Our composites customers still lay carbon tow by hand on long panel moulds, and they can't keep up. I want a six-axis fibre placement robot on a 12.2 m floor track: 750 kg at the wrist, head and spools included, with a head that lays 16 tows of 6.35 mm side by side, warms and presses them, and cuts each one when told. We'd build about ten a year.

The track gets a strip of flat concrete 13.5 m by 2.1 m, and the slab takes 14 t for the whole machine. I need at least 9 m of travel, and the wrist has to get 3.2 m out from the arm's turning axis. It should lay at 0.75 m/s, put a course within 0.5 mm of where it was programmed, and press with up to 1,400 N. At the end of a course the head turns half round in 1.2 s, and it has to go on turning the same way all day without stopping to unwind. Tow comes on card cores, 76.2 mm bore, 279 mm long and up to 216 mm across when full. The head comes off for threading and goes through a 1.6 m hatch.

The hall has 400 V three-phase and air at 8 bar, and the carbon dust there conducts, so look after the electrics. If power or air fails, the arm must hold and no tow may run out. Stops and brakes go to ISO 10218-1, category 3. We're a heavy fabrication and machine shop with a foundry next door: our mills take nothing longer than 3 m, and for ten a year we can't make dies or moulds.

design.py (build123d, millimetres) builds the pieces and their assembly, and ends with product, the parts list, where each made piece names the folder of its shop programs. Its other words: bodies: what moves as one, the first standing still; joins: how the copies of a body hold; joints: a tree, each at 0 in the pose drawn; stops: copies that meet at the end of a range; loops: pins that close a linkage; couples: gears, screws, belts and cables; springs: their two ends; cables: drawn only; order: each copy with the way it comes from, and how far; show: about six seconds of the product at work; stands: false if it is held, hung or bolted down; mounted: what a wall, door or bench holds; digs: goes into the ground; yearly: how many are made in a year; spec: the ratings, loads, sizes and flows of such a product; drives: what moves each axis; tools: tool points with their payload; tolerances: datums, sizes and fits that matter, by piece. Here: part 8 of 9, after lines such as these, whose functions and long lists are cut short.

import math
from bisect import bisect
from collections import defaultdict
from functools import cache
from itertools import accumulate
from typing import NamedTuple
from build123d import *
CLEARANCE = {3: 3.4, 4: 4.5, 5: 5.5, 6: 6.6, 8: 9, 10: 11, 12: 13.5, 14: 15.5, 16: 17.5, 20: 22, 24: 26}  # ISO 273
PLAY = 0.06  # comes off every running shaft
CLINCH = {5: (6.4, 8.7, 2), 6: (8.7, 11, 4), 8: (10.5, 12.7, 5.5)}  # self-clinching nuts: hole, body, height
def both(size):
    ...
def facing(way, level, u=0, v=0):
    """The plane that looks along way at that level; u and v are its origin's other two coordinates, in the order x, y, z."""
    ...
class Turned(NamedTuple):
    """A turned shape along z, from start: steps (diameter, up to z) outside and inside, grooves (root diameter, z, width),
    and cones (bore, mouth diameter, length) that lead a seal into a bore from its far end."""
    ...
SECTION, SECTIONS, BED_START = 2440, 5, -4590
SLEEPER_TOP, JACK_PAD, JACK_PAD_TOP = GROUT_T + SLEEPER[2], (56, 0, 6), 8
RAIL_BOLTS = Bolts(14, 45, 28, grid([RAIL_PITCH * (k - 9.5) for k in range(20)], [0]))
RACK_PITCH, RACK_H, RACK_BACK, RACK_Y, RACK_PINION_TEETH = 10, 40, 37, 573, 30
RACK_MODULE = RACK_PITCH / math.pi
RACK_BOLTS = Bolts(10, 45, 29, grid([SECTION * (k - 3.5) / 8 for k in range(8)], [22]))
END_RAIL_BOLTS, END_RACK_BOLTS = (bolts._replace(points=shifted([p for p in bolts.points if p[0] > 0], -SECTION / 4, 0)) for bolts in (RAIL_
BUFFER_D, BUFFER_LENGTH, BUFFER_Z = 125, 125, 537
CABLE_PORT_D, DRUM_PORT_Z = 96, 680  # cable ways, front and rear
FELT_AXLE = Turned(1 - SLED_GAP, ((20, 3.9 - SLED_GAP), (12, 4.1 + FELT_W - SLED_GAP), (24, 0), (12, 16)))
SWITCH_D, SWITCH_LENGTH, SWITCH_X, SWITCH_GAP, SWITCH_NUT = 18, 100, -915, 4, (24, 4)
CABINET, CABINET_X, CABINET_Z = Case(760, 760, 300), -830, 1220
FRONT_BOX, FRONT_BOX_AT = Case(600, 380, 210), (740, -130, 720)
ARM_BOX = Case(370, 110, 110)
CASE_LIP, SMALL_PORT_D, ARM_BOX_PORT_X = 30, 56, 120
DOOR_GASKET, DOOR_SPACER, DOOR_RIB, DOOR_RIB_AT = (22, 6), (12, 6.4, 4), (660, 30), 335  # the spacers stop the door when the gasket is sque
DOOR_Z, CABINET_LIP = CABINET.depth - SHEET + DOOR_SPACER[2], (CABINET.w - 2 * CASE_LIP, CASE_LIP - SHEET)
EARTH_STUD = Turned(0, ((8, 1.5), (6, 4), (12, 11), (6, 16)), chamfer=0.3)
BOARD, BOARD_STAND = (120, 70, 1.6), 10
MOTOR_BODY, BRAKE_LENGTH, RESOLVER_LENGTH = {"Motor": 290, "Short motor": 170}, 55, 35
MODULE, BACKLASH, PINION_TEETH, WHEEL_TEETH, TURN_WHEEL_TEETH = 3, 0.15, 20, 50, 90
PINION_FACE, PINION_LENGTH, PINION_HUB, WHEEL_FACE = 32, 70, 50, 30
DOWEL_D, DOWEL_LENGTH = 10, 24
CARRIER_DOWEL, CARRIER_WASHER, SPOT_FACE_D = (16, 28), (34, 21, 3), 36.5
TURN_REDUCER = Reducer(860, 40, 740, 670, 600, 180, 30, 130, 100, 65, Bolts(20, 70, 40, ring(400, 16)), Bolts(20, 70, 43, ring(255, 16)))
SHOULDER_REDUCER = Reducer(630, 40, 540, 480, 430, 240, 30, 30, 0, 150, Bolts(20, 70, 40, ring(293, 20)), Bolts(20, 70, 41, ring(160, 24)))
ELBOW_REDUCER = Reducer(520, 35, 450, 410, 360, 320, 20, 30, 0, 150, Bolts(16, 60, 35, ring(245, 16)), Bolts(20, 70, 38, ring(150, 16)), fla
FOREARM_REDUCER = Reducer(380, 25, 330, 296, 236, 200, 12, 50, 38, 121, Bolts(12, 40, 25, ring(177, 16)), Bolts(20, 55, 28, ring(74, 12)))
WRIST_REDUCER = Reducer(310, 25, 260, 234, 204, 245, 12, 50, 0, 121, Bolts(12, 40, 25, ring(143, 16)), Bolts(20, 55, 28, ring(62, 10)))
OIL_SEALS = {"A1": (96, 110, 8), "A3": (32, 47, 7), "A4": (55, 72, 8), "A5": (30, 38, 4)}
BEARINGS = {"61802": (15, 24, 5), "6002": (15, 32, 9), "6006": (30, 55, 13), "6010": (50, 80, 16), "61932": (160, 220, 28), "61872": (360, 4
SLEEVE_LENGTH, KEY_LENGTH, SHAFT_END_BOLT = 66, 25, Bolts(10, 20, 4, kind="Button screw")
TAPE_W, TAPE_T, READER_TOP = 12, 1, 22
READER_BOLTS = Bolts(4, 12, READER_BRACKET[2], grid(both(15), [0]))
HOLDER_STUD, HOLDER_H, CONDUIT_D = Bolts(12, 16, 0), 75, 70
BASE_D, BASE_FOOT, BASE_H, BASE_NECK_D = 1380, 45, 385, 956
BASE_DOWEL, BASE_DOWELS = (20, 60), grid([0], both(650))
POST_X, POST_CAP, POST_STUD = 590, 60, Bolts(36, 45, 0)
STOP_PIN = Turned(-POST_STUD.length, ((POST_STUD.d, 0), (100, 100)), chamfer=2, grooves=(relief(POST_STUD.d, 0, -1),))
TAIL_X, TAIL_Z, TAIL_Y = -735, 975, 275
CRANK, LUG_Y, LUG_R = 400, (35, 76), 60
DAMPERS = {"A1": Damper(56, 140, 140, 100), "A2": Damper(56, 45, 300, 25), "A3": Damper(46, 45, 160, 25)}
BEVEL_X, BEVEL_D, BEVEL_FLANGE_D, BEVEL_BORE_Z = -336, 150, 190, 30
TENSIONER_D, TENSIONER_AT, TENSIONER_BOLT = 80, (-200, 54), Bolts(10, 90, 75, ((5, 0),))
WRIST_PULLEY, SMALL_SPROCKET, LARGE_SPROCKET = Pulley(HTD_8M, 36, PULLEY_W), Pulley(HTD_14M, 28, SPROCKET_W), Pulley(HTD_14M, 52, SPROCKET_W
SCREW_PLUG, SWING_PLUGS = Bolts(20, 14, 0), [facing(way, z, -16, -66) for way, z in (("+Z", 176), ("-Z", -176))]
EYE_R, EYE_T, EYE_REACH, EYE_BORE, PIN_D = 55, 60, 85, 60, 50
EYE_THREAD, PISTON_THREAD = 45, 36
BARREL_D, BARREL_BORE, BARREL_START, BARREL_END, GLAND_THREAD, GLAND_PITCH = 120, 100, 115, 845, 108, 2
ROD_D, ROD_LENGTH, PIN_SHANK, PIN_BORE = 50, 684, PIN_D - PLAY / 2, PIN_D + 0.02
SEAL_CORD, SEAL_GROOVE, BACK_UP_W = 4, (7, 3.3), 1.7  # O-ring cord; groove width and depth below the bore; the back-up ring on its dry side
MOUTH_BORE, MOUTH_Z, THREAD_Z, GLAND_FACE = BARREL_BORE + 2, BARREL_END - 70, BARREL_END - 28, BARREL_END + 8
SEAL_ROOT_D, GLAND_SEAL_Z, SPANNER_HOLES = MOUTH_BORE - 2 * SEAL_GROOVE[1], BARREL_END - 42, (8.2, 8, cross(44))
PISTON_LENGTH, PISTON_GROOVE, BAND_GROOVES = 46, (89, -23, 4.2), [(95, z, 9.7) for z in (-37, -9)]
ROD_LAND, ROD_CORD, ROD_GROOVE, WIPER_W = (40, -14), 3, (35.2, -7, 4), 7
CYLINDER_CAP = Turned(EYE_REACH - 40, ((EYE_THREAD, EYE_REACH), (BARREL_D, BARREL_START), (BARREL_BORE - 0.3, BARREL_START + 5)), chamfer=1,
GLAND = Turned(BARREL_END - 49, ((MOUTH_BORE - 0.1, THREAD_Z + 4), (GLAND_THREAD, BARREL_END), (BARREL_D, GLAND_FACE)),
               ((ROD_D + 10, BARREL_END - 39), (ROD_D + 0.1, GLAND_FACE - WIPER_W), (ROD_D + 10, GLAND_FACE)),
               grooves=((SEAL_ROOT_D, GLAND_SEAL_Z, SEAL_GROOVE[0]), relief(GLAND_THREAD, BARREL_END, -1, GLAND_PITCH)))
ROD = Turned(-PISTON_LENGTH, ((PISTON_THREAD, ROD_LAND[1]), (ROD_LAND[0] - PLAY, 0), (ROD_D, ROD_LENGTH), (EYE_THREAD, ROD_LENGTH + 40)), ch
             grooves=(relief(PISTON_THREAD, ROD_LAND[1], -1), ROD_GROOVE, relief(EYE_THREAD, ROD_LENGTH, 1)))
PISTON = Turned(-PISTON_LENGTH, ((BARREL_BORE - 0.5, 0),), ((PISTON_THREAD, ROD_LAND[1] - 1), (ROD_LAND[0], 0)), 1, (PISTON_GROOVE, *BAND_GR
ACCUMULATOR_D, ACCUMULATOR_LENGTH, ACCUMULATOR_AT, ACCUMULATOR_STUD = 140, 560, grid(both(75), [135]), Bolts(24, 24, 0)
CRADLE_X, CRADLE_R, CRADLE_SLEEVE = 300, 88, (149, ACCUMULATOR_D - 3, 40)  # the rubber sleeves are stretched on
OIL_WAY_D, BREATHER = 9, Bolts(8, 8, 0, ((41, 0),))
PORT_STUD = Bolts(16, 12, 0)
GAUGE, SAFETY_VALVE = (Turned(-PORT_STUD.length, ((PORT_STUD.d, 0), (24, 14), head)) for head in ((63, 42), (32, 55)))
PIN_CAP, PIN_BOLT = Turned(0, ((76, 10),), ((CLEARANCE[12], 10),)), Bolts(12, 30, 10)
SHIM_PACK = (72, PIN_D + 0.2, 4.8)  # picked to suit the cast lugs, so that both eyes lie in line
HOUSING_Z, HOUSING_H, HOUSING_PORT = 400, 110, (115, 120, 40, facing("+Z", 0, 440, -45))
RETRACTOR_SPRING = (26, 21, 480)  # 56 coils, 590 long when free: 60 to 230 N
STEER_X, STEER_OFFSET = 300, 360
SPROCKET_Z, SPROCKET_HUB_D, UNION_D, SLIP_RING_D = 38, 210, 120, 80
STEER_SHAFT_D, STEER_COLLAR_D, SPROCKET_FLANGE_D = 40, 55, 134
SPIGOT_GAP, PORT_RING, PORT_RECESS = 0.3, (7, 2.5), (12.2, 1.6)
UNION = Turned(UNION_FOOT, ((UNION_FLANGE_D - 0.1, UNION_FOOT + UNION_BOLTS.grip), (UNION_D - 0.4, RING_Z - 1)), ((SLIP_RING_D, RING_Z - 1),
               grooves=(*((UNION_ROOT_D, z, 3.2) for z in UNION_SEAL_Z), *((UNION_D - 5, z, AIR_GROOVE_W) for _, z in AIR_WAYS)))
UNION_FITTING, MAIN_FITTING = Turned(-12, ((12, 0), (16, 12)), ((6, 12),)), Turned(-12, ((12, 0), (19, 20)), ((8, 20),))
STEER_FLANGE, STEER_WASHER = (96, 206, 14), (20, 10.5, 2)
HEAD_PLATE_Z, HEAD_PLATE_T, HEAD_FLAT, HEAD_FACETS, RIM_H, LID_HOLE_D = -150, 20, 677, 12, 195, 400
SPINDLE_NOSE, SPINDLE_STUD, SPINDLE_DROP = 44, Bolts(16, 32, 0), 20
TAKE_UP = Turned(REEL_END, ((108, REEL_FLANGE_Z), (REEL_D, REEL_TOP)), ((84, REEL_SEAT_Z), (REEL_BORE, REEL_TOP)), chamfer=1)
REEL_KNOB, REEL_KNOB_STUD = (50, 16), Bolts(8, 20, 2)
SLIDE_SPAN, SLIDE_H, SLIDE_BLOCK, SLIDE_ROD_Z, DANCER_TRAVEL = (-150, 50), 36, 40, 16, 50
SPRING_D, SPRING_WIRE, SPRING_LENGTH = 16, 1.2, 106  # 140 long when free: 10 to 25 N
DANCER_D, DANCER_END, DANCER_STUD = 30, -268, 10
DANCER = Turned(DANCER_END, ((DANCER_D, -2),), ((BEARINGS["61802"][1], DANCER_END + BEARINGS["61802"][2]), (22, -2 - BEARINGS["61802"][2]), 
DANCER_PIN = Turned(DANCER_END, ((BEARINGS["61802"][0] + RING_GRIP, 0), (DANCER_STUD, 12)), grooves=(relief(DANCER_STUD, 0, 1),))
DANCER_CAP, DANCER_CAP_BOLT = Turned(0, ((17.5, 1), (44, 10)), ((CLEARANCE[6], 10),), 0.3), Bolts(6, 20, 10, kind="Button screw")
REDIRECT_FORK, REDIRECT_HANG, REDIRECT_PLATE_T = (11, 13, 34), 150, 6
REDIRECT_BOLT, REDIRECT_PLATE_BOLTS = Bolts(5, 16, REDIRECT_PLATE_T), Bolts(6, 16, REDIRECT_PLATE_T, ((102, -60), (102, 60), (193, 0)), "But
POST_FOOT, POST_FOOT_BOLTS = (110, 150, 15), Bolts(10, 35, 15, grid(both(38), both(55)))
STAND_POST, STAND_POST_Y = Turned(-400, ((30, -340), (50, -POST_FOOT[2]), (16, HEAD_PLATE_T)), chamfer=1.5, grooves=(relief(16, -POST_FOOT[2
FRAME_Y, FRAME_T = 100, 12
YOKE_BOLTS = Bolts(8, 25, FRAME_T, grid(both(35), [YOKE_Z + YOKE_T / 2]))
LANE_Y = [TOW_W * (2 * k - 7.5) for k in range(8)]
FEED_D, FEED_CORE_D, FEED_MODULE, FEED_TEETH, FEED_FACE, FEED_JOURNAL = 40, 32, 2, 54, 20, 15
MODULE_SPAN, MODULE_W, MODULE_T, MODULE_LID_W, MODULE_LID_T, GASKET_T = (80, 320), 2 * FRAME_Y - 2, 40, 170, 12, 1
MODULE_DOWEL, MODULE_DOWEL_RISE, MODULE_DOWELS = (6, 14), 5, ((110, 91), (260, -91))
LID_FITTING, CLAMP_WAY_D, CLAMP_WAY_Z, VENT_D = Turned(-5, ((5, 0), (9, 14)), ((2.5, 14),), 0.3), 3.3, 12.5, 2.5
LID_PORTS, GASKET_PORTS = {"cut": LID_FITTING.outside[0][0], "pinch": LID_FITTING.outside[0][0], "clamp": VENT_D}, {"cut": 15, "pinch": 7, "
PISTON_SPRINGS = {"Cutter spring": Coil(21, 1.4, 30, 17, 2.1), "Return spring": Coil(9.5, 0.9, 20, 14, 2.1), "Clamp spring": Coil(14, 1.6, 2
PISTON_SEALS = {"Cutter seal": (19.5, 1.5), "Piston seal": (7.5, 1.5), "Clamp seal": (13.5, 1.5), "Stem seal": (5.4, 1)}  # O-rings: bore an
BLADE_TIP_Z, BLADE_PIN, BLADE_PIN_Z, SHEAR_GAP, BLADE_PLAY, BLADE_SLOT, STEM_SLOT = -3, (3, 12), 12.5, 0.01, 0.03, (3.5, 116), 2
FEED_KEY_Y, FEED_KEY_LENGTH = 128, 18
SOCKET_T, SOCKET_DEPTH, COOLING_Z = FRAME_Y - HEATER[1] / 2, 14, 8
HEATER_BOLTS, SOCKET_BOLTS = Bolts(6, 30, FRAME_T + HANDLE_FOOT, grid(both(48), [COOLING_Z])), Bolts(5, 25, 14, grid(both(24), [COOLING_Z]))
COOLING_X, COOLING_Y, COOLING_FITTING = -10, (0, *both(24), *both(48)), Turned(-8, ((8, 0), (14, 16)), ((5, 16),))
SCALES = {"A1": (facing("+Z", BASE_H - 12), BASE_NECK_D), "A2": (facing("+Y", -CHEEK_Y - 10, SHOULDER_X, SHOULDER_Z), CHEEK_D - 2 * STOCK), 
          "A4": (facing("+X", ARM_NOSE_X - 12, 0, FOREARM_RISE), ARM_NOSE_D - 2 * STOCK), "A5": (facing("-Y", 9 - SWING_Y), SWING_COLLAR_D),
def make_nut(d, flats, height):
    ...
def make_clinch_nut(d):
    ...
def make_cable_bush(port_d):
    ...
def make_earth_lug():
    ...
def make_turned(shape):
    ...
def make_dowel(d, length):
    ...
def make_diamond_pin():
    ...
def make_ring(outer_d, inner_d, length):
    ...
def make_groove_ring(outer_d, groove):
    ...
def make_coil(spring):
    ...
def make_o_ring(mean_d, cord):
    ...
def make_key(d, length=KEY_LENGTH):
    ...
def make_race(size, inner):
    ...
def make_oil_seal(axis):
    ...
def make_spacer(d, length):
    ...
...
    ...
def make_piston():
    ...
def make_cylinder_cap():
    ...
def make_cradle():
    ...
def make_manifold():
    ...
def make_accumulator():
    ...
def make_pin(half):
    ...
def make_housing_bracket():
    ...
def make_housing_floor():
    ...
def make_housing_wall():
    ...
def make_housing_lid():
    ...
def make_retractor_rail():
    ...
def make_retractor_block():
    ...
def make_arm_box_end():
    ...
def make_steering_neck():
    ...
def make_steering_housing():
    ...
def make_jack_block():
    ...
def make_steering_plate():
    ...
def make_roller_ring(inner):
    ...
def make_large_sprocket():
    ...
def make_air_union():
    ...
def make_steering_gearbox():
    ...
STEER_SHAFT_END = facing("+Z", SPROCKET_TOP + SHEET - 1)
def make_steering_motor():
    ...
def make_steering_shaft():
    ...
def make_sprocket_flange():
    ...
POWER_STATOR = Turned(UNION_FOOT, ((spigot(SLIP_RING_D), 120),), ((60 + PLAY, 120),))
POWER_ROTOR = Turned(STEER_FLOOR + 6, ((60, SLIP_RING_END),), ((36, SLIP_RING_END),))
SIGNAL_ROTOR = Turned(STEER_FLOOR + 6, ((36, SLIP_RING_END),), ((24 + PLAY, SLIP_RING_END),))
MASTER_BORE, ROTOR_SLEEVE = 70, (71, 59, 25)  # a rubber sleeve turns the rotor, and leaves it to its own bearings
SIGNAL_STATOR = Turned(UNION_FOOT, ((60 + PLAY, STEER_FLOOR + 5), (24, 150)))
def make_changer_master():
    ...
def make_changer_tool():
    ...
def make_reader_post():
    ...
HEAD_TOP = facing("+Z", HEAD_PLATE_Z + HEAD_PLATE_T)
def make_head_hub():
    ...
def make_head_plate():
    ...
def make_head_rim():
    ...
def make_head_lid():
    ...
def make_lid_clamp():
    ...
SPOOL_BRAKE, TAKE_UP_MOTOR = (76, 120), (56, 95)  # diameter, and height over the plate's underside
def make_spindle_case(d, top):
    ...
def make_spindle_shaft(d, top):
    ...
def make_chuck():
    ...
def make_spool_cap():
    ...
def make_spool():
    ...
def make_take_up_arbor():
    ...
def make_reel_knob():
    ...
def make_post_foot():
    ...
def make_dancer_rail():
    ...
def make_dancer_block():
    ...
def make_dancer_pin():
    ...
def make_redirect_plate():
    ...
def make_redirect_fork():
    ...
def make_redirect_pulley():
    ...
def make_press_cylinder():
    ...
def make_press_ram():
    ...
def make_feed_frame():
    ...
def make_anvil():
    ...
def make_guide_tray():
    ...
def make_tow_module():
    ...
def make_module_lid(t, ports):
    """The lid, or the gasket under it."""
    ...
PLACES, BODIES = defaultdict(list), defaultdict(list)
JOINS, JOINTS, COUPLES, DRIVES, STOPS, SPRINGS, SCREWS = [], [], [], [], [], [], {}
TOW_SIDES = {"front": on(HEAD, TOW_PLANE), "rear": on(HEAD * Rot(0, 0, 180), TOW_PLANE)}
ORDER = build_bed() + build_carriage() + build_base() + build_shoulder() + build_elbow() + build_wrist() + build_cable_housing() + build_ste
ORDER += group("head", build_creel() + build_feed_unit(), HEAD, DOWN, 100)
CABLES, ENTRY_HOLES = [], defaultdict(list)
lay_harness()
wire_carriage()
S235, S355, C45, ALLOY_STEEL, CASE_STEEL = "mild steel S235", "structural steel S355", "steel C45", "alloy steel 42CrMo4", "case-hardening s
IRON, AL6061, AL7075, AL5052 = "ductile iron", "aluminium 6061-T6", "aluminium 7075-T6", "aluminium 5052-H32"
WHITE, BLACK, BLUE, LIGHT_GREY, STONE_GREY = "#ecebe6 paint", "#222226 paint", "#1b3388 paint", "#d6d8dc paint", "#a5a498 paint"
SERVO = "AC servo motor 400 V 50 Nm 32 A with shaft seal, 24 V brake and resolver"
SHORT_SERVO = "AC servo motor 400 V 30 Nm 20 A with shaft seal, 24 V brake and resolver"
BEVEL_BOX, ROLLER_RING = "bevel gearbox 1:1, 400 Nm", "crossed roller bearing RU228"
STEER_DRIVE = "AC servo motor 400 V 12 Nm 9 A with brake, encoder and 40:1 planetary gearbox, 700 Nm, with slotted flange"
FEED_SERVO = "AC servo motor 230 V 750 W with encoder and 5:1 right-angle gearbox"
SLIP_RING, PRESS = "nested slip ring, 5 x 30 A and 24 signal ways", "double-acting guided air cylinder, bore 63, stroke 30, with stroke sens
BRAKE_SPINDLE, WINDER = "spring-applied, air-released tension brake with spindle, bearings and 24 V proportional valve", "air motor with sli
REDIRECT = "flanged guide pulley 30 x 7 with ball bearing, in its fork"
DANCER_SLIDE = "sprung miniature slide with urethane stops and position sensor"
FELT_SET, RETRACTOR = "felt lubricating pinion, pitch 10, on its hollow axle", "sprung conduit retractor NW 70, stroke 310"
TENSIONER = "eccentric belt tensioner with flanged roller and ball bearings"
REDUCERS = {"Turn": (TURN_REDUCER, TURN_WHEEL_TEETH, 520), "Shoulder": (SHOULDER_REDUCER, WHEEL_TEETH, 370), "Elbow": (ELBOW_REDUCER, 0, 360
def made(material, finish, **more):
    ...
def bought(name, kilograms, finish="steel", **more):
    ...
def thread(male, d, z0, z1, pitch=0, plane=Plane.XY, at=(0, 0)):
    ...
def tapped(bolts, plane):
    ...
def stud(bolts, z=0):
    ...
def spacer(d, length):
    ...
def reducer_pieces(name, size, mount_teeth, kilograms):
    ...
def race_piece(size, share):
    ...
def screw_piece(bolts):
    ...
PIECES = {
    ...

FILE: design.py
    "Stop button nut": bought("panel nut M22 x 1", 0.01, "black plastic", threads=[{"male": False, "d": 22, "pitch": 1, "from": [0, 0, 0], "to": [0, 0, 8]}]),
    "Signal lamp": bought("LED signal tower 24 V 3 W", 0.25, "#6fbf8a plastic"),
    "Circuit breaker": bought("circuit breaker 400 V 6 A, with a 230 V 25 A 30 mA residual-current pole", 0.7, "grey plastic"),
    "Earth stud": bought("earthing weld stud M6 x 16 with nut, toothed washer and lug", 0.01, material=S235),
    "Earth lug": bought("earth ring terminal M5 with toothed washer", 0.003, "brass"),
    "Clinch nut M5": {"bought": "CLINCH M5"},
    "Clinch nut M6": {"bought": "CLINCH M6"},
    "Clinch nut M8": bought("self-clinching nut M8", 0.004, threads=[thread(False, 8, -0.9, CLINCH[8][2])]),
    "Cable bush 96": bought("EPDM cable grommet for a hole of 96", 0.03, "black rubber", material="rubber"),
    "Cable bush 56": bought("EPDM cable grommet for a hole of 56", 0.015, "black rubber", material="rubber"),
    "Power supply": bought("power supply unit 400 V to 24 V 40 A", 2.5, "aluminium"),
    "Safety relay": bought("two-channel safety relay 24 V", 0.35, "yellow plastic"),
    "Brake module": bought("safe brake module 24 V 5 A, two channels with feedback, category 3", 0.3, "yellow plastic"),
    "Head contactor": bought("safety contactor 230 V 32 A, two poles, coil 24 V", 0.6, "grey plastic"),
    "Fuse block": bought("electronic fuse block 24 V, eight channels of 2 to 10 A", 0.3, "grey plastic"),
    "Air unit": bought("air service unit: lockable shut-off, filter, 2:1 booster, 24 V safety dump valve, regulators for 7 and 12 bar", 4, "aluminium"),
    "Terminal strip": bought("plug-in terminal strip 690 V 125 A", 1.8, "grey plastic"),
    "Reference switch": bought("inductive reference switch M18 x 1, 24 V, range 8", 0.1, "brass", threads=[thread(True, SWITCH_D, 0, SWITCH_LENGTH - 12, 1)]),
    "Switch nut": bought("panel nut M18 x 1", 0.007, "brass", threads=[thread(False, SWITCH_D, 0, SWITCH_NUT[1], 1)]),
    "Rack greaser": bought("automatic lubricator 24 V 400 ml", 1.3, "black plastic"),
    "Front box": made(S235, LIGHT_GREY),
    "Front box end": made(S235, LIGHT_GREY),
    "Front box door": made(S235, LIGHT_GREY),
    "Encoder interface": bought("two-channel encoder interface 24 V 0.4 A", 0.6, "grey plastic"),
    "Sensor board": made("FR4", "green"),
    "Board spacer": spacer(3, BOARD_STAND),
    "Motor stator": bought(SERVO, 32, BLACK),
    "Motor rotor": bought(SERVO, 15),
    "Motor brake": bought(SERVO, 6, BLACK),
    "Motor resolver": bought(SERVO, 0.9, BLACK),
    "Short motor stator": bought(SHORT_SERVO, 19, BLACK),
    "Short motor rotor": bought(SHORT_SERVO, 9),
    "Short motor brake": bought(SHORT_SERVO, 6, BLACK),
    "Short motor resolver": bought(SHORT_SERVO, 0.9, BLACK),
    "Pinion": made(CASE_STEEL, "steel"),
    "Wheel": made(CASE_STEEL, "steel"),
    "Tube wheel": made(CASE_STEEL, "steel"),
    "Turn wheel": made(CASE_STEEL, "steel"),
    "Motor mount": made(AL6061, WHITE),
    "Turn mount": made(AL6061, WHITE),
    "Dowel": {"bought": f"ISO2338 {DOWEL_D}x{DOWEL_LENGTH}"},
    "Carrier dowel": bought("hardened dowel pin ISO 8734 16 x 28", 0.044),
    "Carrier washer": bought("hardened washer ISO 7092 M20, 21 x 34 x 3, 300 HV", 0.013),
    "Expander plug": bought("ball expander sealing plug 7 x 7.5", 0.002),
    "Cable tube": made(AL6061, "aluminium"),
    "Base": made(IRON, BLACK, threads=tapped(POST_STUD, facing("+Z", BASE_H, POST_X))),
    "Base dowel": bought("hardened dowel pin ISO 8734 20 x 60", 0.15),
    "Diamond pin": bought("hardened and ground dowel pin 20 m6 x 60 with a diamond head", 0.12),
    "Stop pin": made(ALLOY_STEEL, "blackened steel", threads=stud(POST_STUD)),
    "Column": made(IRON, WHITE),
    "Shoulder trunnion": made(IRON, WHITE),
    "Link arm": made(IRON, WHITE),
    "Barrel": made(S355, BLACK, threads=[thread(False, GLAND_THREAD, BARREL_END, THREAD_Z + 1.5 * GLAND_PITCH, GLAND_PITCH)]),
    "Cylinder cap": made(S355, BLACK, threads=[thread(True, EYE_THREAD, CYLINDER_CAP.start, EYE_REACH)]),
    "Breather": bought("sintered bronze breather M8", 0.012, "bronze", threads=[thread(True, BREATHER.d, 0, -BREATHER.length)]),
    "Cradle": made(S235, BLACK),
    "Cradle sleeve": made("rubber NBR", "black rubber"),
    "Manifold": made(S355, BLACK),
    "Gland": made(IRON, "blackened steel", threads=[thread(True, GLAND_THREAD, GLAND.outside[0][1], BARREL_END, GLAND_PITCH)]),
    "Piston": made(C45, "steel", threads=[thread(False, *PISTON.inside[0], PISTON.start)]),
    "Piston rod": made(ALLOY_STEEL, "chrome", threads=[thread(True, PISTON_THREAD, ROD.start, ROD_LAND[1]), thread(True, EYE_THREAD, ROD.outside[-1][1], ROD_LENGTH)]),
    "Cylinder eye": made(S355, BLACK, threads=[thread(False, EYE_THREAD, EYE_REACH, EYE_BORE / 2, plane=facing("+X", 0, 0, EYE_T / 2))]),
    "Eye bush": bought("self-lubricating bronze bush with graphite plugs, 50 x 60 x 60, 100 MPa", 0.42, "bronze"),
    "Shim pack": bought("pack of shim washers 50 x 72, DIN 988", 0.08),
    "Cylinder O-ring": {"bought": f"ORING {SEAL_ROOT_D:g}x{SEAL_CORD}"},
    "Back-up ring": bought("back-up ring 95.4 x 102 x 1.7, endless, polyurethane 95 Shore A, 400 bar", 0.002, "black rubber", material="rubber"),
    "Rod seal": bought("hydraulic rod seal 50 x 60 x 10, NBR and fabric, 400 bar", 0.02, "black rubber", material="rubber"),
    "Rod wiper": bought("rod wiper 50 x 60 x 7, NBR", 0.01, "black rubber", material="rubber"),
    "Rod O-ring": {"bought": f"ORING {ROD_GROOVE[0]:g}x{ROD_CORD}"},
    "Slipper seal": bought("piston seal 100 x 89 x 4.2, bronze-filled PTFE ring on an NBR ring, 400 bar", 0.012, "black rubber", material="rubber"),
    "Guide band": bought("guide tape 9.5 x 2.5, bronze-filled PTFE, cut to length", 0.022, "brown plastic", material="PTFE"),
    "Accumulator": bought("piston accumulator 5 l, nitrogen, 350 bar, with bonded seal", 28, BLACK, threads=stud(ACCUMULATOR_STUD)),
    "Pressure gauge": bought("pressure gauge 400 bar with 24 V pressure switch, filling valve and bonded seal, M16", 0.3, threads=stud(PORT_STUD)),
    "Safety valve": bought("type-tested hydraulic safety valve 330 bar with splash cap and bonded seal, M16", 0.3, threads=stud(PORT_STUD)),
    "Tail pin": made(ALLOY_STEEL, "blackened steel"),
    "Crank pin": made(ALLOY_STEEL, "blackened steel"),
    "Pin cap": made(C45, "blackened steel"),
    "Arm housing": made(IRON, WHITE),
    "Elbow shaft": made(ALLOY_STEEL, "steel"),
    "Torque tube": made(ALLOY_STEEL, "steel"),
    "Wrist shaft": made(ALLOY_STEEL, "steel"),
    "Sleeve 30": made(ALLOY_STEEL, "steel"),
    "Sleeve 50": made(ALLOY_STEEL, "steel"),
    "Key 15": bought("parallel key DIN 6885 A 5 x 5 x 18", 0.003),
    "Key 30": bought("parallel key DIN 6885 A 8 x 7 x 25", 0.01),
    "Key 50": bought("parallel key DIN 6885 A 14 x 9 x 25", 0.022),
    "Arm extension": made(IRON, WHITE),
    "Wrist fork": made(IRON, WHITE),
    "Belt cover": made("aluminium A356", WHITE),
    "Wrist trunnion": made(C45, WHITE),
    "Swing housing": made(IRON, WHITE),
    "Screw plug": bought("hexagon socket screw plug M20 with collar and seal", 0.04, WHITE, threads=stud(SCREW_PLUG)),
    "Bevel case": bought(BEVEL_BOX, 17, "grey paint"),
    "Bevel input": bought(BEVEL_BOX, 0.7),
    "Bevel output": bought(BEVEL_BOX, 3.9, threads=tapped(SHAFT_END_BOLT, STUB_END)),
    "Wrist pulley": made(AL7075, "aluminium"),
    "Wrist belt": bought("toothed belt 8M 968, carbon cord, 30 wide", 0.15, "black rubber", material="rubber"),
    "Tensioner hub": bought(TENSIONER, 0.5),
    "Tensioner roller": bought(TENSIONER, 0.55),
    "Read head": bought("absolute optical encoder read head 5 V 0.25 A", 0.04, BLACK, threads=tapped(READER_BOLTS, facing("+Z", READER_TOP))),
    "Reader bracket": made(AL5052, "black anodised aluminium"),
    "Reader shim": made("stainless steel 304", "stainless steel"),
    "Scale ring": made(S355, WHITE),
    "Reader post": made(AL6061, "black anodised aluminium"),
    "Conduit holder": bought("conduit holder NW 70 with M12 stud", 0.4, "black plastic", threads=stud(HOLDER_STUD)),
    "Housing bracket": made(S235, BLACK),
    "Housing floor": made(S235, BLACK),
    "Housing wall": made(S235, BLACK),
    "Housing lid": made(AL5052, BLACK),
    "Housing spacer": spacer(6, HOUSING_H),
    "Retractor rail": bought(RETRACTOR, 1.9),
    "Retractor block": bought(RETRACTOR, 0.8, "black plastic"),
    "Retractor spring": bought(RETRACTOR, 0.26),
    "Arm box": made(S235, LIGHT_GREY),
    "Arm box end": made(S235, LIGHT_GREY),
    "Arm box door": made(S235, LIGHT_GREY),
    "Steering neck": made(AL6061, "black anodised aluminium"),
    "Steering housing": made(AL6061, STONE_GREY),
    "Steering plate": made(AL7075, STONE_GREY),
    "Steering motor": bought(STEER_DRIVE, 11, "#77797f paint"),
    "Steering gearbox": bought(STEER_DRIVE, 7, "aluminium"),
    "Washer M10": {"bought": "ISO7089 M10"},
    "Steering shaft": bought(STEER_DRIVE, 6, threads=tapped(SHAFT_END_BOLT, STEER_SHAFT_END)),
    "Small sprocket": made(AL7075, "aluminium"),
    "Sprocket flange": made(S235, "zinc steel"),
    "Shaft washer": bought("shaft end washer 11 x 60 x 4", 0.085),
    "Jack block": made(AL7075, "black anodised aluminium"),
    "Lock nut": {"bought": "ISO4032 M12"},
    "Large sprocket": made(AL7075, "aluminium"),
    "Port plug": bought("sealing screw plug M8", 0.003, threads=[thread(True, 8, 0, -8)]),
    "Port O-ring": {"bought": "ORING {}x{}".format(*PORT_RING)},
    "Steering belt": bought("toothed belt 14M 1288, carbon cord, 40 wide, 13 kN working pull", 0.42, "black rubber", material="rubber"),
    "Roller ring inner": bought(ROLLER_RING, 5),
    "Roller ring outer": bought(ROLLER_RING, 6.4),
    "Air union": made("stainless steel 303", "stainless steel"),
    "Union fitting": bought("push-in fitting M12 for 8 hose, with seal", 0.02, "brass", threads=[thread(True, *UNION_FITTING.outside[0], UNION_FITTING.start)]),
    "Main air fitting": bought("push-in fitting M12 for 12 hose, with seal", 0.03, "brass", threads=[thread(True, *MAIN_FITTING.outside[0], MAIN_FITTING.start)]),
    "Union seal": bought("rotary seal 120 x 112.5 x 3.2, carbon-filled PTFE ring on an NBR ring, runs dry", 0.008, "black rubber", material="rubber"),
    "Power slip stator": bought(SLIP_RING, 0.6, "aluminium"),
    "Power slip rotor": bought(SLIP_RING, 1.1, "brass"),
    "Signal slip stator": bought(SLIP_RING, 0.2, "aluminium"),
    "Signal slip rotor": bought(SLIP_RING, 0.2, "black plastic"),
    "Rotor sleeve": made("rubber NBR", "black rubber"),
    "Changer master": bought("tool changer master plate, 1000 kg: ball clamp with its 24 V valve, locating pins, sealed air ports, power and signal contacts", 16, BLACK),
    "Changer tool plate": bought("tool changer tool plate, 1000 kg, with pin bushes, air ports, power and signal contacts", 8, BLACK),
    "Head hub": made(AL6061, "aluminium"),
    "Head plate": made(AL6061, "aluminium", threads=[thread(False, STAND_POST.outside[-1][0], HEAD_PLATE_Z, HEAD_TOP.origin.Z, at=(0, y)) for y in both(STAND_POST_Y)]),
    "Head rim": made(AL5052, WHITE),
    "Head lid": made(AL5052, WHITE),
    "Lid spacer": spacer(6, RIM_H - HEAD_PLATE_T),
    "Lid clamp": bought("panel edge clamp", 0.04, "black plastic"),
    "Stand post": made(ALLOY_STEEL, "steel", threads=[thread(True, *STAND_POST.outside[-1], -POST_FOOT[2])]),
    "Post foot": made(AL6061, "aluminium"),
    "Spool brake": bought(BRAKE_SPINDLE, 1.4, "aluminium"),
    "Spool shaft": bought(BRAKE_SPINDLE, 1.5, threads=stud(SPINDLE_STUD, -SPINDLE_DROP)),
    "Chuck": made(AL6061, "black anodised aluminium"),
    "Spool": bought("spool of 6.35 carbon tow on a card core 76.2 x 82.6 x 279", 2.6, "#4b5226 plastic", prop=True),
    "Spool cap": made(AL6061, "black anodised aluminium"),
    "Take-up motor": bought(WINDER, 0.5, "aluminium"),
    "Take-up shaft": bought(WINDER, 0.55, threads=stud(SPINDLE_STUD, -SPINDLE_DROP)),
    "Take-up reel": made("acetal (POM)", "black plastic"),
    "Take-up arbor": made(AL6061, "aluminium"),
    "Reel knob": bought("fluted aluminium knob 50 with stud M8 x 20", 0.085, "aluminium", threads=stud(REEL_KNOB_STUD)),
    "Dancer rail": bought(DANCER_SLIDE, 0.35),
    "Dancer block": bought(DANCER_SLIDE, 0.12, threads=[thread(False, DANCER_STUD, SLIDE_H, SLIDE_H - 13)]),
    "Dancer spring": bought(DANCER_SLIDE, 0.01),
    "Dancer": made(AL6061, "black anodised aluminium"),
    "Dancer pin": made(AL7075, "aluminium", threads=[thread(True, *DANCER_PIN.outside[-1], 0)]),
    "Dancer cap": made("acetal (POM)", "white plastic"),
    "Redirect plate": made(AL5052, "aluminium"),
    "Redirect spacer": spacer(6, REDIRECT_HANG),
    "Redirect fork": bought(REDIRECT, 0.02, threads=tapped(REDIRECT_BOLT, facing("+Z", REDIRECT_FORK[2]))),
    "Redirect pulley": bought(REDIRECT, 0.02, "aluminium"),
    "Head controller": bought("PLC with servo and heater outputs, 24 V and 230 V 25 A", 1.5, "grey plastic"),
    "Air regulator": bought("servo pressure regulator with manifold and cooling air valve, 12 bar, 24 V", 1.2, "aluminium"),
    "Valve island": bought("valve island, 24 solenoid valves 3/2, 24 V, 12 bar", 1.1, "#d8d4c8 plastic"),
    "Compaction cylinder": bought(PRESS, 12, "aluminium"),
    "Compaction ram": bought(PRESS, 4.5, threads=[t for side in (-1, 1) for x, z in YOKE_BOLTS.points for t in tapped(YOKE_BOLTS._replace(points=((0, 0),)), facing("+Y" if side > 0 else "-Y", side * FRAME_Y, x, z))]),
    "Feed frame": made(AL6061, "aluminium"),
    "Guide tray": made(AL7075, "aluminium"),
    "Tow module": made(AL6061, "aluminium"),
    "Module lid": made(AL6061, "aluminium"),
    "Module gasket": made("rubber NBR", "black rubber"),
    "Lid fitting": bought("push-in fitting M5 for 4 hose, with seal", 0.005, "brass", threads=[thread(True, *LID_FITTING.outside[0], LID_FITTING.start)]),
    "Anvil": made("tool steel O1", "steel"),
    "Tow piston": made("stainless steel 303", "stainless steel"),
    "Cutter piston": made("stainless steel 303", "stainless steel"),
    "Blade": made("tool steel O1", "steel"),
    "Blade pin": {"bought": "ISO2338 {}x{}".format(*BLADE_PIN)},
    "Shear bar": made("tool steel O1", "steel"),
    "Cutter bumper": bought("polyurethane cushion washer 14.2 x 18 x 2, 90 Shore A", 0.0003, "black rubber", material="rubber"),
    "Pinch piston": made("stainless steel 303", "stainless steel"),
    "Pinch yoke": made("stainless steel 303", "stainless steel"),
    "Pinch roller": bought("needle roller bearing HK0408, 4 x 8 x 8, greased", 0.0016),
    "Pinch pin": bought("hardened dowel pin ISO 8734 4 x 12", 0.0012),
    "Module dowel": {"bought": "ISO2338 {}x{}".format(*MODULE_DOWEL)},
    "Scoop": made("stainless steel 304", "stainless steel"),
    "Chute": made("stainless steel 304", "stainless steel"),
    "Feed roller": made("stainless steel 303", "stainless steel"),
    "Feed tyre": made("rubber NBR", "black rubber"),
    "Gear guard": made("PA12", "black plastic"),
    "Feed gear": made(CASE_STEEL, "steel"),
    "Feed gearbox": bought(FEED_SERVO, 2.8, "#24409a paint"),
    "Feed motor": bought(FEED_SERVO, 3.2, BLACK),
    "Feed quill": bought(FEED_SERVO, 0.8),
    "Roller core": made(AL6061, "aluminium"),
    "Guide roller": made(AL6061, "aluminium"),
    "Roller tyre": made("silicone", "grey rubber"),
    "Axle": made("stainless steel 303", "stainless steel"),
    "Axle spacer": made(AL6061, "aluminium"),
    "Reflector": made(AL6061, "aluminium"),
    "Heat shield": made("stainless steel 304", "stainless steel"),
    "Heater handle": bought("aluminium bow handle, holes 96 apart", 0.03, "aluminium"),

    "Lamp socket": bought("steatite socket for six infrared lamps, 250 V 25 A, with shrouded spring contacts", 0.24, "#e6dfcc paint", material="ceramic", threads=tapped(HEATER_BOLTS, facing("+Z", SOCKET_T))),
    "Cooling fitting": bought("brass compression fitting M8 for 8 PTFE hose, with seal", 0.015, "brass", threads=[thread(True, *COOLING_FITTING.outside[0], COOLING_FITTING.start)]),
    "Heater terminal": bought("ceramic terminal box 230 V 25 A with thermal cut-out", 0.2, "aluminium"),
    "Quartz lamp": bought("quartz infrared lamp 230 V 750 W, gold-backed, with ceramic end caps", 0.02, "#e8a040 plastic", material="glass"),
    **{piece: entry for name, sizes in REDUCERS.items() for piece, entry in reducer_pieces(name, *sizes).items()},
    **{f"Bearing {size} {race}": race_piece(size, share) for size in BEARINGS for race, share in (("inner", 0.4), ("outer", 0.6))},
    **{f"Scale {axis}": bought(f"absolute encoder scale tape for a seat of {d}", d * 3e-4, "stainless steel") for axis, (_, d) in SCALES.items()},
    **{f"Oil seal {axis}": bought("radial shaft seal {} x {} x {}, FKM".format(*size), 4e-5 * size[1] * size[2], "black rubber", material="rubber") for axis, size in OIL_SEALS.items()},
    **{f"Stop damper {axis}": bought("steel crush damper {} x {}, {} kN over {}, with M12 stud".format(*size), 3e-6 * size.d ** 2 * size.length, "blackened steel", threads=stud(HOLDER_STUD)) for axis, size in DAMPERS.items()},
    **{name: bought(f"compression spring, wire {s.wire}, outside {s.d}, free length {s.free}, {s.rate} N/mm", 1e-4 * s.d * s.wire ** 2) for name, s in PISTON_SPRINGS.items()},
    **{name: {"bought": "ORING {}x{}".format(*size)} for name, size in PISTON_SEALS.items()},
    **{name: bought(f"split cable entry plate IP65 with gasket and strain relief, {len(holes)} cables", 0.2, "black plastic") for name, holes in ENTRY_HOLES.items()},
    **{name: screw_piece(bolts) for name, bolts in SCREWS.items()},
}


def pistons(job, stroke):
    return {f"{side} {job} {lane + 1}": stroke for side in TOW_SIDES for lane in range(len(LANE_Y))}


def copies(name, piece):
    return [place * piece for place in PLACES[name]]


if __name__ == "__main__":
    assembly = Compound(children=[
        *copies("Sleeper", make_sleeper()),  # Sleeper
        *copies("Jack pad", make_ring(*JACK_PAD)),  # Jack pad
        *copies("Grout", make_grout()),  # Grout
        *copies("Beam", make_beam()),  # Beam
        *copies("Rail pad", make_rail_pad()),  # Rail pad
        *copies("End plate", make_end_plate()),  # End plate
        *copies("Splice plate", make_splice_plate()),  # Splice plate
        *copies("Skirt", make_skirt()),  # Skirt
        *copies("Trough", make_trough()),  # Trough
        *copies("Rail", make_rail(SECTION, RAIL_BOLTS)),  # Rail
        *copies("End rail", make_rail(SECTION // 2, END_RAIL_BOLTS)),  # End rail
        *copies("Guide block", make_guide_block()),  # Guide block
        *copies("Rack", make_rack(SECTION, RACK_BOLTS)),  # Rack
        *copies("End rack", make_rack(SECTION // 2, END_RACK_BOLTS)),  # End rack
        *copies("Switch cam", make_switch_cam()),  # Switch cam
        *copies("Felt axle", make_turned(FELT_AXLE)),  # Felt axle
        *copies("Felt pinion", make_felt_pinion()),  # Felt pinion
        *copies("Rack pinion", make_wheel(RACK_MODULE, RACK_PINION_TEETH, RACK_H - 2, 40)),  # Rack pinion
        *copies("Track buffer", make_buffer(BUFFER_D, BUFFER_LENGTH)),  # Track buffer
        *copies("Chain run", make_chain_run()),  # Chain run
        *copies("Chain loop", make_chain_loop()),  # Chain loop
        *copies("Power loom run", make_loom_run("Power")),  # Power loom run
        *copies("Power loom loop", make_loom_loop("Power")),  # Power loom loop
        *copies("Signal loom run", make_loom_run("Signal")),  # Signal loom run
        *copies("Signal loom loop", make_loom_loop("Signal")),  # Signal loom loop
        *copies("Sled", make_sled()),  # Sled
        *copies("Drum", make_drum()),  # Drum
        *copies("Deck", make_deck()),  # Deck
        *copies("Gusset", make_gusset()),  # Gusset
        *copies("Striker", make_striker()),  # Striker
        *copies("Shelf leg", make_shelf_leg()),  # Shelf leg
        *copies("Shelf", make_shelf()),  # Shelf
        *copies("Chain cover", make_chain_cover()),  # Chain cover
        *copies("Box plate", make_box_plate()),  # Box plate
        *copies("Track gearbox", make_track_gearbox()),  # Track gearbox
        *copies("Track sun", make_track_sun()),  # Track sun
        *copies("Track planet carrier", make_track_carrier()),  # Track planet carrier
        *copies("Cabinet", make_cabinet()),  # Cabinet
        *copies("Cabinet floor", make_cabinet_floor()),  # Cabinet floor
        *copies("Cabinet roof", make_case_end(CABINET)),  # Cabinet roof
        *copies("Cabinet door", make_door(CABINET)),  # Cabinet door
        *copies("Cabinet lip", make_strip(*CABINET_LIP)),  # Cabinet lip
        *copies("Door rib", make_strip(*DOOR_RIB)),  # Door rib
        *copies("Door gasket", make_door_gasket()),  # Door gasket
        *copies("Door spacer", make_ring(*DOOR_SPACER)),  # Door spacer
        *copies("Power entry plate", make_entry_plate("Power entry plate")),  # Power entry plate
        *copies("Harness entry plate", make_entry_plate("Harness entry plate")),  # Harness entry plate
        *copies("Signal entry plate", make_entry_plate("Signal entry plate")),  # Signal entry plate
        *copies("Stop button", make_stop_button()),  # Stop button
        *copies("Stop button nut", make_ring(30, 22, 8)),  # Stop button nut
        *copies("Signal lamp", make_signal_lamp()),  # Signal lamp
        *copies("Circuit breaker", make_device("Circuit breaker")),  # Circuit breaker
        *copies("Earth stud", make_turned(EARTH_STUD)),  # Earth stud
        *copies("Earth lug", make_earth_lug()),  # Earth lug
        *copies("Clinch nut M5", make_clinch_nut(5)),  # Clinch nut M5
        *copies("Clinch nut M6", make_clinch_nut(6)),  # Clinch nut M6
        *copies("Clinch nut M8", make_clinch_nut(8)),  # Clinch nut M8
        *copies("Cable bush 96", make_cable_bush(CABLE_PORT_D)),  # Cable bush 96
        *copies("Cable bush 56", make_cable_bush(SMALL_PORT_D)),  # Cable bush 56
        *copies("Power supply", make_device("Power supply")),  # Power supply
        *copies("Safety relay", make_device("Safety relay")),  # Safety relay
        *copies("Brake module", make_device("Brake module")),  # Brake module
        *copies("Head contactor", make_device("Head contactor")),  # Head contactor
        *copies("Fuse block", make_device("Fuse block")),  # Fuse block
        *copies("Air unit", make_device("Air unit")),  # Air unit
        *copies("Terminal strip", make_device("Terminal strip")),  # Terminal strip
        *copies("Reference switch", make_turned(Turned(0, ((SWITCH_D, SWITCH_LENGTH - 12), (12, SWITCH_LENGTH))))),  # Reference switch
        *copies("Switch nut", make_nut(SWITCH_D, *SWITCH_NUT)),  # Switch nut
        *copies("Rack greaser", make_device("Rack greaser")),  # Rack greaser
        *copies("Front box", make_front_box()),  # Front box
        *copies("Front box end", make_case_end(FRONT_BOX)),  # Front box end
        *copies("Front box door", make_door(FRONT_BOX)),  # Front box door
        *copies("Encoder interface", make_device("Encoder interface")),  # Encoder interface
        *copies("Sensor board", make_sensor_board()),  # Sensor board
        *copies("Board spacer", make_spacer(3, BOARD_STAND)),  # Board spacer
        *copies("Motor stator", make_motor_stator(MOTOR_BODY["Motor"])),  # Motor stator
        *copies("Motor rotor", make_motor_rotor(MOTOR_BODY["Motor"])),  # Motor rotor
        *copies("Motor brake", make_motor_brake()),  # Motor brake
        *copies("Motor resolver", make_motor_resolver()),  # Motor resolver
        *copies("Short motor stator", make_motor_stator(MOTOR_BODY["Short motor"])),  # Short motor stator
        *copies("Short motor rotor", make_motor_rotor(MOTOR_BODY["Short motor"])),  # Short motor rotor
        *copies("Short motor brake", make_motor_brake()),  # Short motor brake
        *copies("Short motor resolver", make_motor_resolver()),  # Short motor resolver
        *copies("Pinion", make_pinion()),  # Pinion
        *copies("Wheel", make_wheel(MODULE, WHEEL_TEETH, WHEEL_FACE, 30)),  # Wheel
        *copies("Tube wheel", make_wheel(MODULE, WHEEL_TEETH, WHEEL_FACE, FOREARM_REDUCER.stub_d)),  # Tube wheel
        *copies("Turn wheel", make_wheel(MODULE, TURN_WHEEL_TEETH, WHEEL_FACE, TURN_REDUCER.stub_d)),  # Turn wheel
        *copies("Motor mount", make_motor_mount(WHEEL_TEETH)),  # Motor mount
        *copies("Turn mount", make_motor_mount(TURN_WHEEL_TEETH)),  # Turn mount
        *copies("Dowel", make_dowel(DOWEL_D, DOWEL_LENGTH)),  # Dowel
        *copies("Carrier dowel", make_dowel(*CARRIER_DOWEL)),  # Carrier dowel
        *copies("Carrier washer", make_ring(*CARRIER_WASHER)),  # Carrier washer
        *copies("Expander plug", make_ring(*EXPANDER)),  # Expander plug
        *copies("Oil seal A1", make_oil_seal("A1")),  # Oil seal A1
        *copies("Oil seal A3", make_oil_seal("A3")),  # Oil seal A3
        *copies("Oil seal A4", make_oil_seal("A4")),  # Oil seal A4
        *copies("Oil seal A5", make_oil_seal("A5")),  # Oil seal A5
        *copies("Cable tube", make_turned(CABLE_TUBE)),  # Cable tube
        *copies("Turn pin ring", make_reducer_ring(TURN_REDUCER, TURN_WHEEL_TEETH)),  # Turn pin ring
        *copies("Turn carrier", make_reducer_carrier(TURN_REDUCER)),  # Turn carrier
        *copies("Turn disc", make_reducer_disc(TURN_REDUCER)),  # Turn disc
        *copies("Turn main bearing", make_reducer_bearing(TURN_REDUCER)),  # Turn main bearing
        *copies("Turn lip seal", make_reducer_seal(TURN_REDUCER)),  # Turn lip seal
        *copies("Turn inner lip seal", make_reducer_seal(TURN_REDUCER, on_tube=True)),  # Turn inner lip seal
        *copies("Turn input", make_reducer_input(TURN_REDUCER)),  # Turn input
        *copies("Shoulder pin ring", make_reducer_ring(SHOULDER_REDUCER, WHEEL_TEETH)),  # Shoulder pin ring
        *copies("Shoulder carrier", make_reducer_carrier(SHOULDER_REDUCER)),  # Shoulder carrier
        *copies("Shoulder disc", make_reducer_disc(SHOULDER_REDUCER)),  # Shoulder disc
        *copies("Shoulder main bearing", make_reducer_bearing(SHOULDER_REDUCER)),  # Shoulder main bearing
        *copies("Shoulder lip seal", make_reducer_seal(SHOULDER_REDUCER)),  # Shoulder lip seal
        *copies("Shoulder input", make_reducer_input(SHOULDER_REDUCER)),  # Shoulder input
        *copies("Elbow pin ring", make_reducer_ring(ELBOW_REDUCER)),  # Elbow pin ring
        *copies("Elbow carrier", make_reducer_carrier(ELBOW_REDUCER)),  # Elbow carrier
        *copies("Elbow disc", make_reducer_disc(ELBOW_REDUCER)),  # Elbow disc
        *copies("Elbow main bearing", make_reducer_bearing(ELBOW_REDUCER)),  # Elbow main bearing
        *copies("Elbow lip seal", make_reducer_seal(ELBOW_REDUCER)),  # Elbow lip seal
        *copies("Elbow input", make_reducer_input(ELBOW_REDUCER)),  # Elbow input
        *copies("Forearm pin ring", make_reducer_ring(FOREARM_REDUCER)),  # Forearm pin ring
        *copies("Forearm carrier", make_reducer_carrier(FOREARM_REDUCER)),  # Forearm carrier
        *copies("Forearm disc", make_reducer_disc(FOREARM_REDUCER)),  # Forearm disc
        *copies("Forearm main bearing", make_reducer_bearing(FOREARM_REDUCER)),  # Forearm main bearing
        *copies("Forearm lip seal", make_reducer_seal(FOREARM_REDUCER)),  # Forearm lip seal
        *copies("Forearm inner lip seal", make_reducer_seal(FOREARM_REDUCER, on_tube=True)),  # Forearm inner lip seal
        *copies("Forearm input", make_reducer_input(FOREARM_REDUCER)),  # Forearm input
        *copies("Wrist pin ring", make_reducer_ring(WRIST_REDUCER)),  # Wrist pin ring
        *copies("Wrist carrier", make_reducer_carrier(WRIST_REDUCER)),  # Wrist carrier
        *copies("Wrist disc", make_reducer_disc(WRIST_REDUCER)),  # Wrist disc
        *copies("Wrist main bearing", make_reducer_bearing(WRIST_REDUCER)),  # Wrist main bearing
        *copies("Wrist lip seal", make_reducer_seal(WRIST_REDUCER)),  # Wrist lip seal
        *copies("Wrist input", make_reducer_input(WRIST_REDUCER)),  # Wrist input
        *copies("Base", make_base()),  # Base
        *copies("Base dowel", make_dowel(*BASE_DOWEL)),  # Base dowel
        *copies("Diamond pin", make_diamond_pin()),  # Diamond pin
        *copies("Stop pin", make_turned(STOP_PIN)),  # Stop pin
        *copies("Stop damper A1", make_buffer(*DAMPERS["A1"][:2])),  # Stop damper A1
        *copies("Stop damper A2", make_buffer(*DAMPERS["A2"][:2])),  # Stop damper A2
        *copies("Stop damper A3", make_buffer(*DAMPERS["A3"][:2])),  # Stop damper A3
        *copies("Column", make_column()),  # Column
        *copies("Shoulder trunnion", make_shoulder_trunnion()),  # Shoulder trunnion
        *copies("Link arm", make_link_arm()),  # Link arm
        *copies("Barrel", make_barrel()),  # Barrel
        *copies("Cylinder cap", make_cylinder_cap()),  # Cylinder cap
        *copies("Breather", make_turned(Turned(-BREATHER.length, ((BREATHER.d, 0), (13, 12))))),  # Breather
        *copies("Cradle", make_cradle()),  # Cradle
        *copies("Cradle sleeve", make_ring(*CRADLE_SLEEVE)),  # Cradle sleeve
        *copies("Manifold", make_manifold()),  # Manifold
        *copies("Gland", make_gland()),  # Gland
        *copies("Piston", make_piston()),  # Piston
        *copies("Piston rod", make_turned(ROD)),  # Piston rod
        *copies("Cylinder eye", make_cylinder_eye()),  # Cylinder eye
        *copies("Eye bush", make_ring(EYE_BORE, PIN_D + PLAY, EYE_T)),  # Eye bush
        *copies("Cylinder O-ring", make_o_ring(SEAL_ROOT_D + SEAL_CORD, SEAL_CORD)),  # Cylinder O-ring
        *copies("Back-up ring", make_ring(MOUTH_BORE, SEAL_ROOT_D, BACK_UP_W)),  # Back-up ring
        *copies("Rod seal", make_ring(ROD_D + 11.4, ROD_D - 1.4, 10)),  # Rod seal
        *copies("Rod wiper", make_ring(ROD_D + 11, ROD_D - 0.6, WIPER_W)),  # Rod wiper
        *copies("Rod O-ring", make_o_ring(ROD_GROOVE[0] + ROD_CORD, ROD_CORD)),  # Rod O-ring
        *copies("Slipper seal", make_groove_ring(BARREL_BORE + 1.6, PISTON_GROOVE)),  # Slipper seal
        *copies("Guide band", make_groove_ring(BARREL_BORE - PLAY, BAND_GROOVES[0])),  # Guide band
        *copies("Shim pack", make_ring(*SHIM_PACK)),  # Shim pack
        *copies("Accumulator", make_accumulator()),  # Accumulator
        *copies("Pressure gauge", make_turned(GAUGE)),  # Pressure gauge
        *copies("Safety valve", make_turned(SAFETY_VALVE)),  # Safety valve
        *copies("Tail pin", make_pin(TAIL_Y)),  # Tail pin
        *copies("Crank pin", make_pin(LUG_Y[1])),  # Crank pin
        *copies("Pin cap", make_turned(PIN_CAP)),  # Pin cap
        *copies("Arm housing", make_arm_housing()),  # Arm housing
        *copies("Elbow shaft", make_shaft(ELBOW_SHAFT)),  # Elbow shaft
        *copies("Torque tube", make_shaft(TORQUE_TUBE)),  # Torque tube
        *copies("Wrist shaft", make_shaft(WRIST_SHAFT)),  # Wrist shaft
        *copies("Sleeve 30", make_sleeve(30)),  # Sleeve 30
        *copies("Sleeve 50", make_sleeve(50)),  # Sleeve 50
        *copies("Key 15", make_key(FEED_JOURNAL, FEED_KEY_LENGTH)),  # Key 15
        *copies("Key 30", make_key(30)),  # Key 30
        *copies("Key 50", make_key(50)),  # Key 50
        *copies("Bearing 6002 inner", make_race("6002", inner=True)),  # Bearing 6002 inner
        *copies("Bearing 6002 outer", make_race("6002", inner=False)),  # Bearing 6002 outer
        *copies("Bearing 6006 inner", make_race("6006", inner=True)),  # Bearing 6006 inner
        *copies("Bearing 6006 outer", make_race("6006", inner=False)),  # Bearing 6006 outer
        *copies("Bearing 6010 inner", make_race("6010", inner=True)),  # Bearing 6010 inner
        *copies("Bearing 6010 outer", make_race("6010", inner=False)),  # Bearing 6010 outer
        *copies("Bearing 61932 inner", make_race("61932", inner=True)),  # Bearing 61932 inner
        *copies("Bearing 61932 outer", make_race("61932", inner=False)),  # Bearing 61932 outer
        *copies("Bearing 61872 inner", make_race("61872", inner=True)),  # Bearing 61872 inner
        *copies("Bearing 61872 outer", make_race("61872", inner=False)),  # Bearing 61872 outer
        *copies("Arm extension", make_arm_extension()),  # Arm extension
        *copies("Wrist fork", make_wrist_fork()),  # Wrist fork
        *copies("Belt cover", make_belt_cover()),  # Belt cover
        *copies("Wrist trunnion", make_wrist_trunnion()),  # Wrist trunnion
        *copies("Swing housing", make_swing_housing()),  # Swing housing
        *copies("Screw plug", make_screw_plug()),  # Screw plug
        *copies("Bevel case", make_bevel_case()),  # Bevel case
        *copies("Bevel input", make_bevel_input()),  # Bevel input
        *copies("Bevel output", make_bevel_output()),  # Bevel output
        *copies("Wrist pulley", make_pulley(WRIST_PULLEY, WRIST_REDUCER.stub_d)),  # Wrist pulley
        *copies("Wrist belt", make_belt(WRIST_PULLEY, WRIST_PULLEY, BEVEL_X, TENSIONER_AT)),  # Wrist belt
        *copies("Tensioner hub", make_tensioner_hub()),  # Tensioner hub
        *copies("Tensioner roller", make_turned(TENSIONER_ROLLER)),  # Tensioner roller
        *copies("Scale A1", make_scale("A1")),  # Scale A1
        *copies("Scale A2", make_scale("A2")),  # Scale A2
        *copies("Scale A3", make_scale("A3")),  # Scale A3
        *copies("Scale A4", make_scale("A4")),  # Scale A4
        *copies("Scale A5", make_scale("A5")),  # Scale A5
        *copies("Scale A6", make_scale("A6")),  # Scale A6
        *copies("Read head", make_read_head()),  # Read head
        *copies("Reader bracket", make_reader_bracket()),  # Reader bracket
        *copies("Reader shim", make_reader_shim()),  # Reader shim
        *copies("Scale ring", make_scale_ring()),  # Scale ring
        *copies("Reader post", make_reader_post()),  # Reader post
        *copies("Conduit holder", make_conduit_holder()),  # Conduit holder
        *copies("Housing bracket", make_housing_bracket()),  # Housing bracket
        *copies("Housing floor", make_housing_floor()),  # Housing floor
        *copies("Housing wall", make_housing_wall()),  # Housing wall
        *copies("Housing lid", make_housing_lid()),  # Housing lid
        *copies("Housing spacer", make_spacer(6, HOUSING_H)),  # Housing spacer
        *copies("Retractor rail", make_retractor_rail()),  # Retractor rail
        *copies("Retractor block", make_retractor_block()),  # Retractor block
        *copies("Retractor spring", make_ring(*RETRACTOR_SPRING)),  # Retractor spring
        *copies("Arm box", make_arm_box()),  # Arm box
        *copies("Arm box end", make_arm_box_end()),  # Arm box end
        *copies("Arm box door", make_door(ARM_BOX)),  # Arm box door
        *copies("Steering neck", make_steering_neck()),  # Steering neck
        *copies("Steering housing", make_steering_housing()),  # Steering housing
        *copies("Steering plate", make_steering_plate()),  # Steering plate
        *copies("Steering motor", make_steering_motor()),  # Steering motor
        *copies("Steering gearbox", make_steering_gearbox()),  # Steering gearbox
        *copies("Washer M10", make_ring(*STEER_WASHER)),  # Washer M10
        *copies("Steering shaft", make_steering_shaft()),  # Steering shaft
        *copies("Small sprocket", make_pulley(SMALL_SPROCKET, STEER_SHAFT_D)),  # Small sprocket
        *copies("Sprocket flange", make_sprocket_flange()),  # Sprocket flange
        *copies("Shaft washer", make_ring(60, CLEARANCE[SHAFT_END_BOLT.d], SHAFT_END_BOLT.grip)),  # Shaft washer
        *copies("Jack block", make_jack_block()),  # Jack block
        *copies("Lock nut", make_nut(12, 18, 10.8)),  # Lock nut
        *copies("Large sprocket", make_large_sprocket()),  # Large sprocket
        *copies("Port plug", make_turned(Turned(-8, ((8, 0),)))),  # Port plug
        *copies("Port O-ring", make_o_ring(sum(PORT_RING), PORT_RING[1])),  # Port O-ring
        *copies("Steering belt", make_belt(LARGE_SPROCKET, SMALL_SPROCKET, STEER_OFFSET)),  # Steering belt
        *copies("Roller ring inner", make_roller_ring(inner=True)),  # Roller ring inner
        *copies("Roller ring outer", make_roller_ring(inner=False)),  # Roller ring outer
        *copies("Air union", make_air_union()),  # Air union
        *copies("Union fitting", make_turned(UNION_FITTING)),  # Union fitting
        *copies("Main air fitting", make_turned(MAIN_FITTING)),  # Main air fitting
        *copies("Union seal", make_groove_ring(UNION_D + 1, UNION.grooves[0])),  # Union seal
        *copies("Power slip stator", make_turned(POWER_STATOR)),  # Power slip stator
        *copies("Power slip rotor", make_turned(POWER_ROTOR)),  # Power slip rotor
        *copies("Signal slip stator", make_turned(SIGNAL_STATOR)),  # Signal slip stator
        *copies("Signal slip rotor", make_turned(SIGNAL_ROTOR)),  # Signal slip rotor
        *copies("Rotor sleeve", make_ring(*ROTOR_SLEEVE)),  # Rotor sleeve
        *copies("Changer master", make_changer_master()),  # Changer master
        *copies("Changer tool plate", make_changer_tool()),  # Changer tool plate
        *copies("Head hub", make_head_hub()),  # Head hub
        *copies("Head plate", make_head_plate()),  # Head plate
        *copies("Head rim", make_head_rim()),  # Head rim
        *copies("Head lid", make_head_lid()),  # Head lid
        *copies("Lid spacer", make_spacer(6, RIM_H - HEAD_PLATE_T)),  # Lid spacer
        *copies("Lid clamp", make_lid_clamp()),  # Lid clamp
        *copies("Stand post", make_turned(STAND_POST)),  # Stand post
        *copies("Post foot", make_post_foot()),  # Post foot
        *copies("Spool brake", make_spindle_case(*SPOOL_BRAKE)),  # Spool brake
        *copies("Spool shaft", make_spindle_shaft(*SPOOL_BRAKE)),  # Spool shaft
        *copies("Chuck", make_chuck()),  # Chuck
        *copies("Spool", make_spool()),  # Spool
        *copies("Spool cap", make_spool_cap()),  # Spool cap
        *copies("Take-up motor", make_spindle_case(*TAKE_UP_MOTOR)),  # Take-up motor
        *copies("Take-up shaft", make_spindle_shaft(*TAKE_UP_MOTOR)),  # Take-up shaft
        *copies("Take-up reel", make_turned(TAKE_UP)),  # Take-up reel
        *copies("Take-up arbor", make_take_up_arbor()),  # Take-up arbor
        *copies("Reel knob", make_reel_knob()),  # Reel knob
        *copies("Dancer rail", make_dancer_rail()),  # Dancer rail
        *copies("Dancer block", make_dancer_block()),  # Dancer block
        *copies("Dancer spring", make_ring(SPRING_D, SPRING_D - 2 * SPRING_WIRE, SPRING_LENGTH)),  # Dancer spring
        *copies("Dancer", make_turned(DANCER)),  # Dancer
        *copies("Dancer pin", make_dancer_pin()),  # Dancer pin
        *copies("Dancer cap", make_turned(DANCER_CAP)),  # Dancer cap
        *copies("Bearing 61802 inner", make_race("61802", inner=True)),  # Bearing 61802 inner
        *copies("Bearing 61802 outer", make_race("61802", inner=False)),  # Bearing 61802 outer
        *copies("Redirect plate", make_redirect_plate()),  # Redirect plate
        *copies("Redirect spacer", make_spacer(6, REDIRECT_HANG)),  # Redirect spacer
        *copies("Redirect fork", make_redirect_fork()),  # Redirect fork
        *copies("Redirect pulley", make_redirect_pulley()),  # Redirect pulley
        *copies("Head controller", make_device("Head controller")),  # Head controller
        *copies("Air regulator", make_device("Air regulator")),  # Air regulator
        *copies("Valve island", make_device("Valve island")),  # Valve island
        *copies("Compaction cylinder", make_press_cylinder()),  # Compaction cylinder
        *copies("Compaction ram", make_press_ram()),  # Compaction ram
        *copies("Feed frame", make_feed_frame()),  # Feed frame
        *copies("Guide tray", make_guide_tray()),  # Guide tray
        *copies("Tow module", make_tow_module()),  # Tow module
        *copies("Module lid", make_module_lid(MODULE_LID_T, LID_PORTS)),  # Module lid
        *copies("Module gasket", make_module_lid(GASKET_T, GASKET_PORTS)),  # Module gasket
        *copies("Lid fitting", make_turned(LID_FITTING)),  # Lid fitting
        *copies("Anvil", make_anvil()),  # Anvil
        *copies("Return spring", make_coil(PISTON_SPRINGS["Return spring"])),  # Return spring
        *copies("Cutter spring", make_coil(PISTON_SPRINGS["Cutter spring"])),  # Cutter spring
        *copies("Clamp spring", make_coil(PISTON_SPRINGS["Clamp spring"])),  # Clamp spring
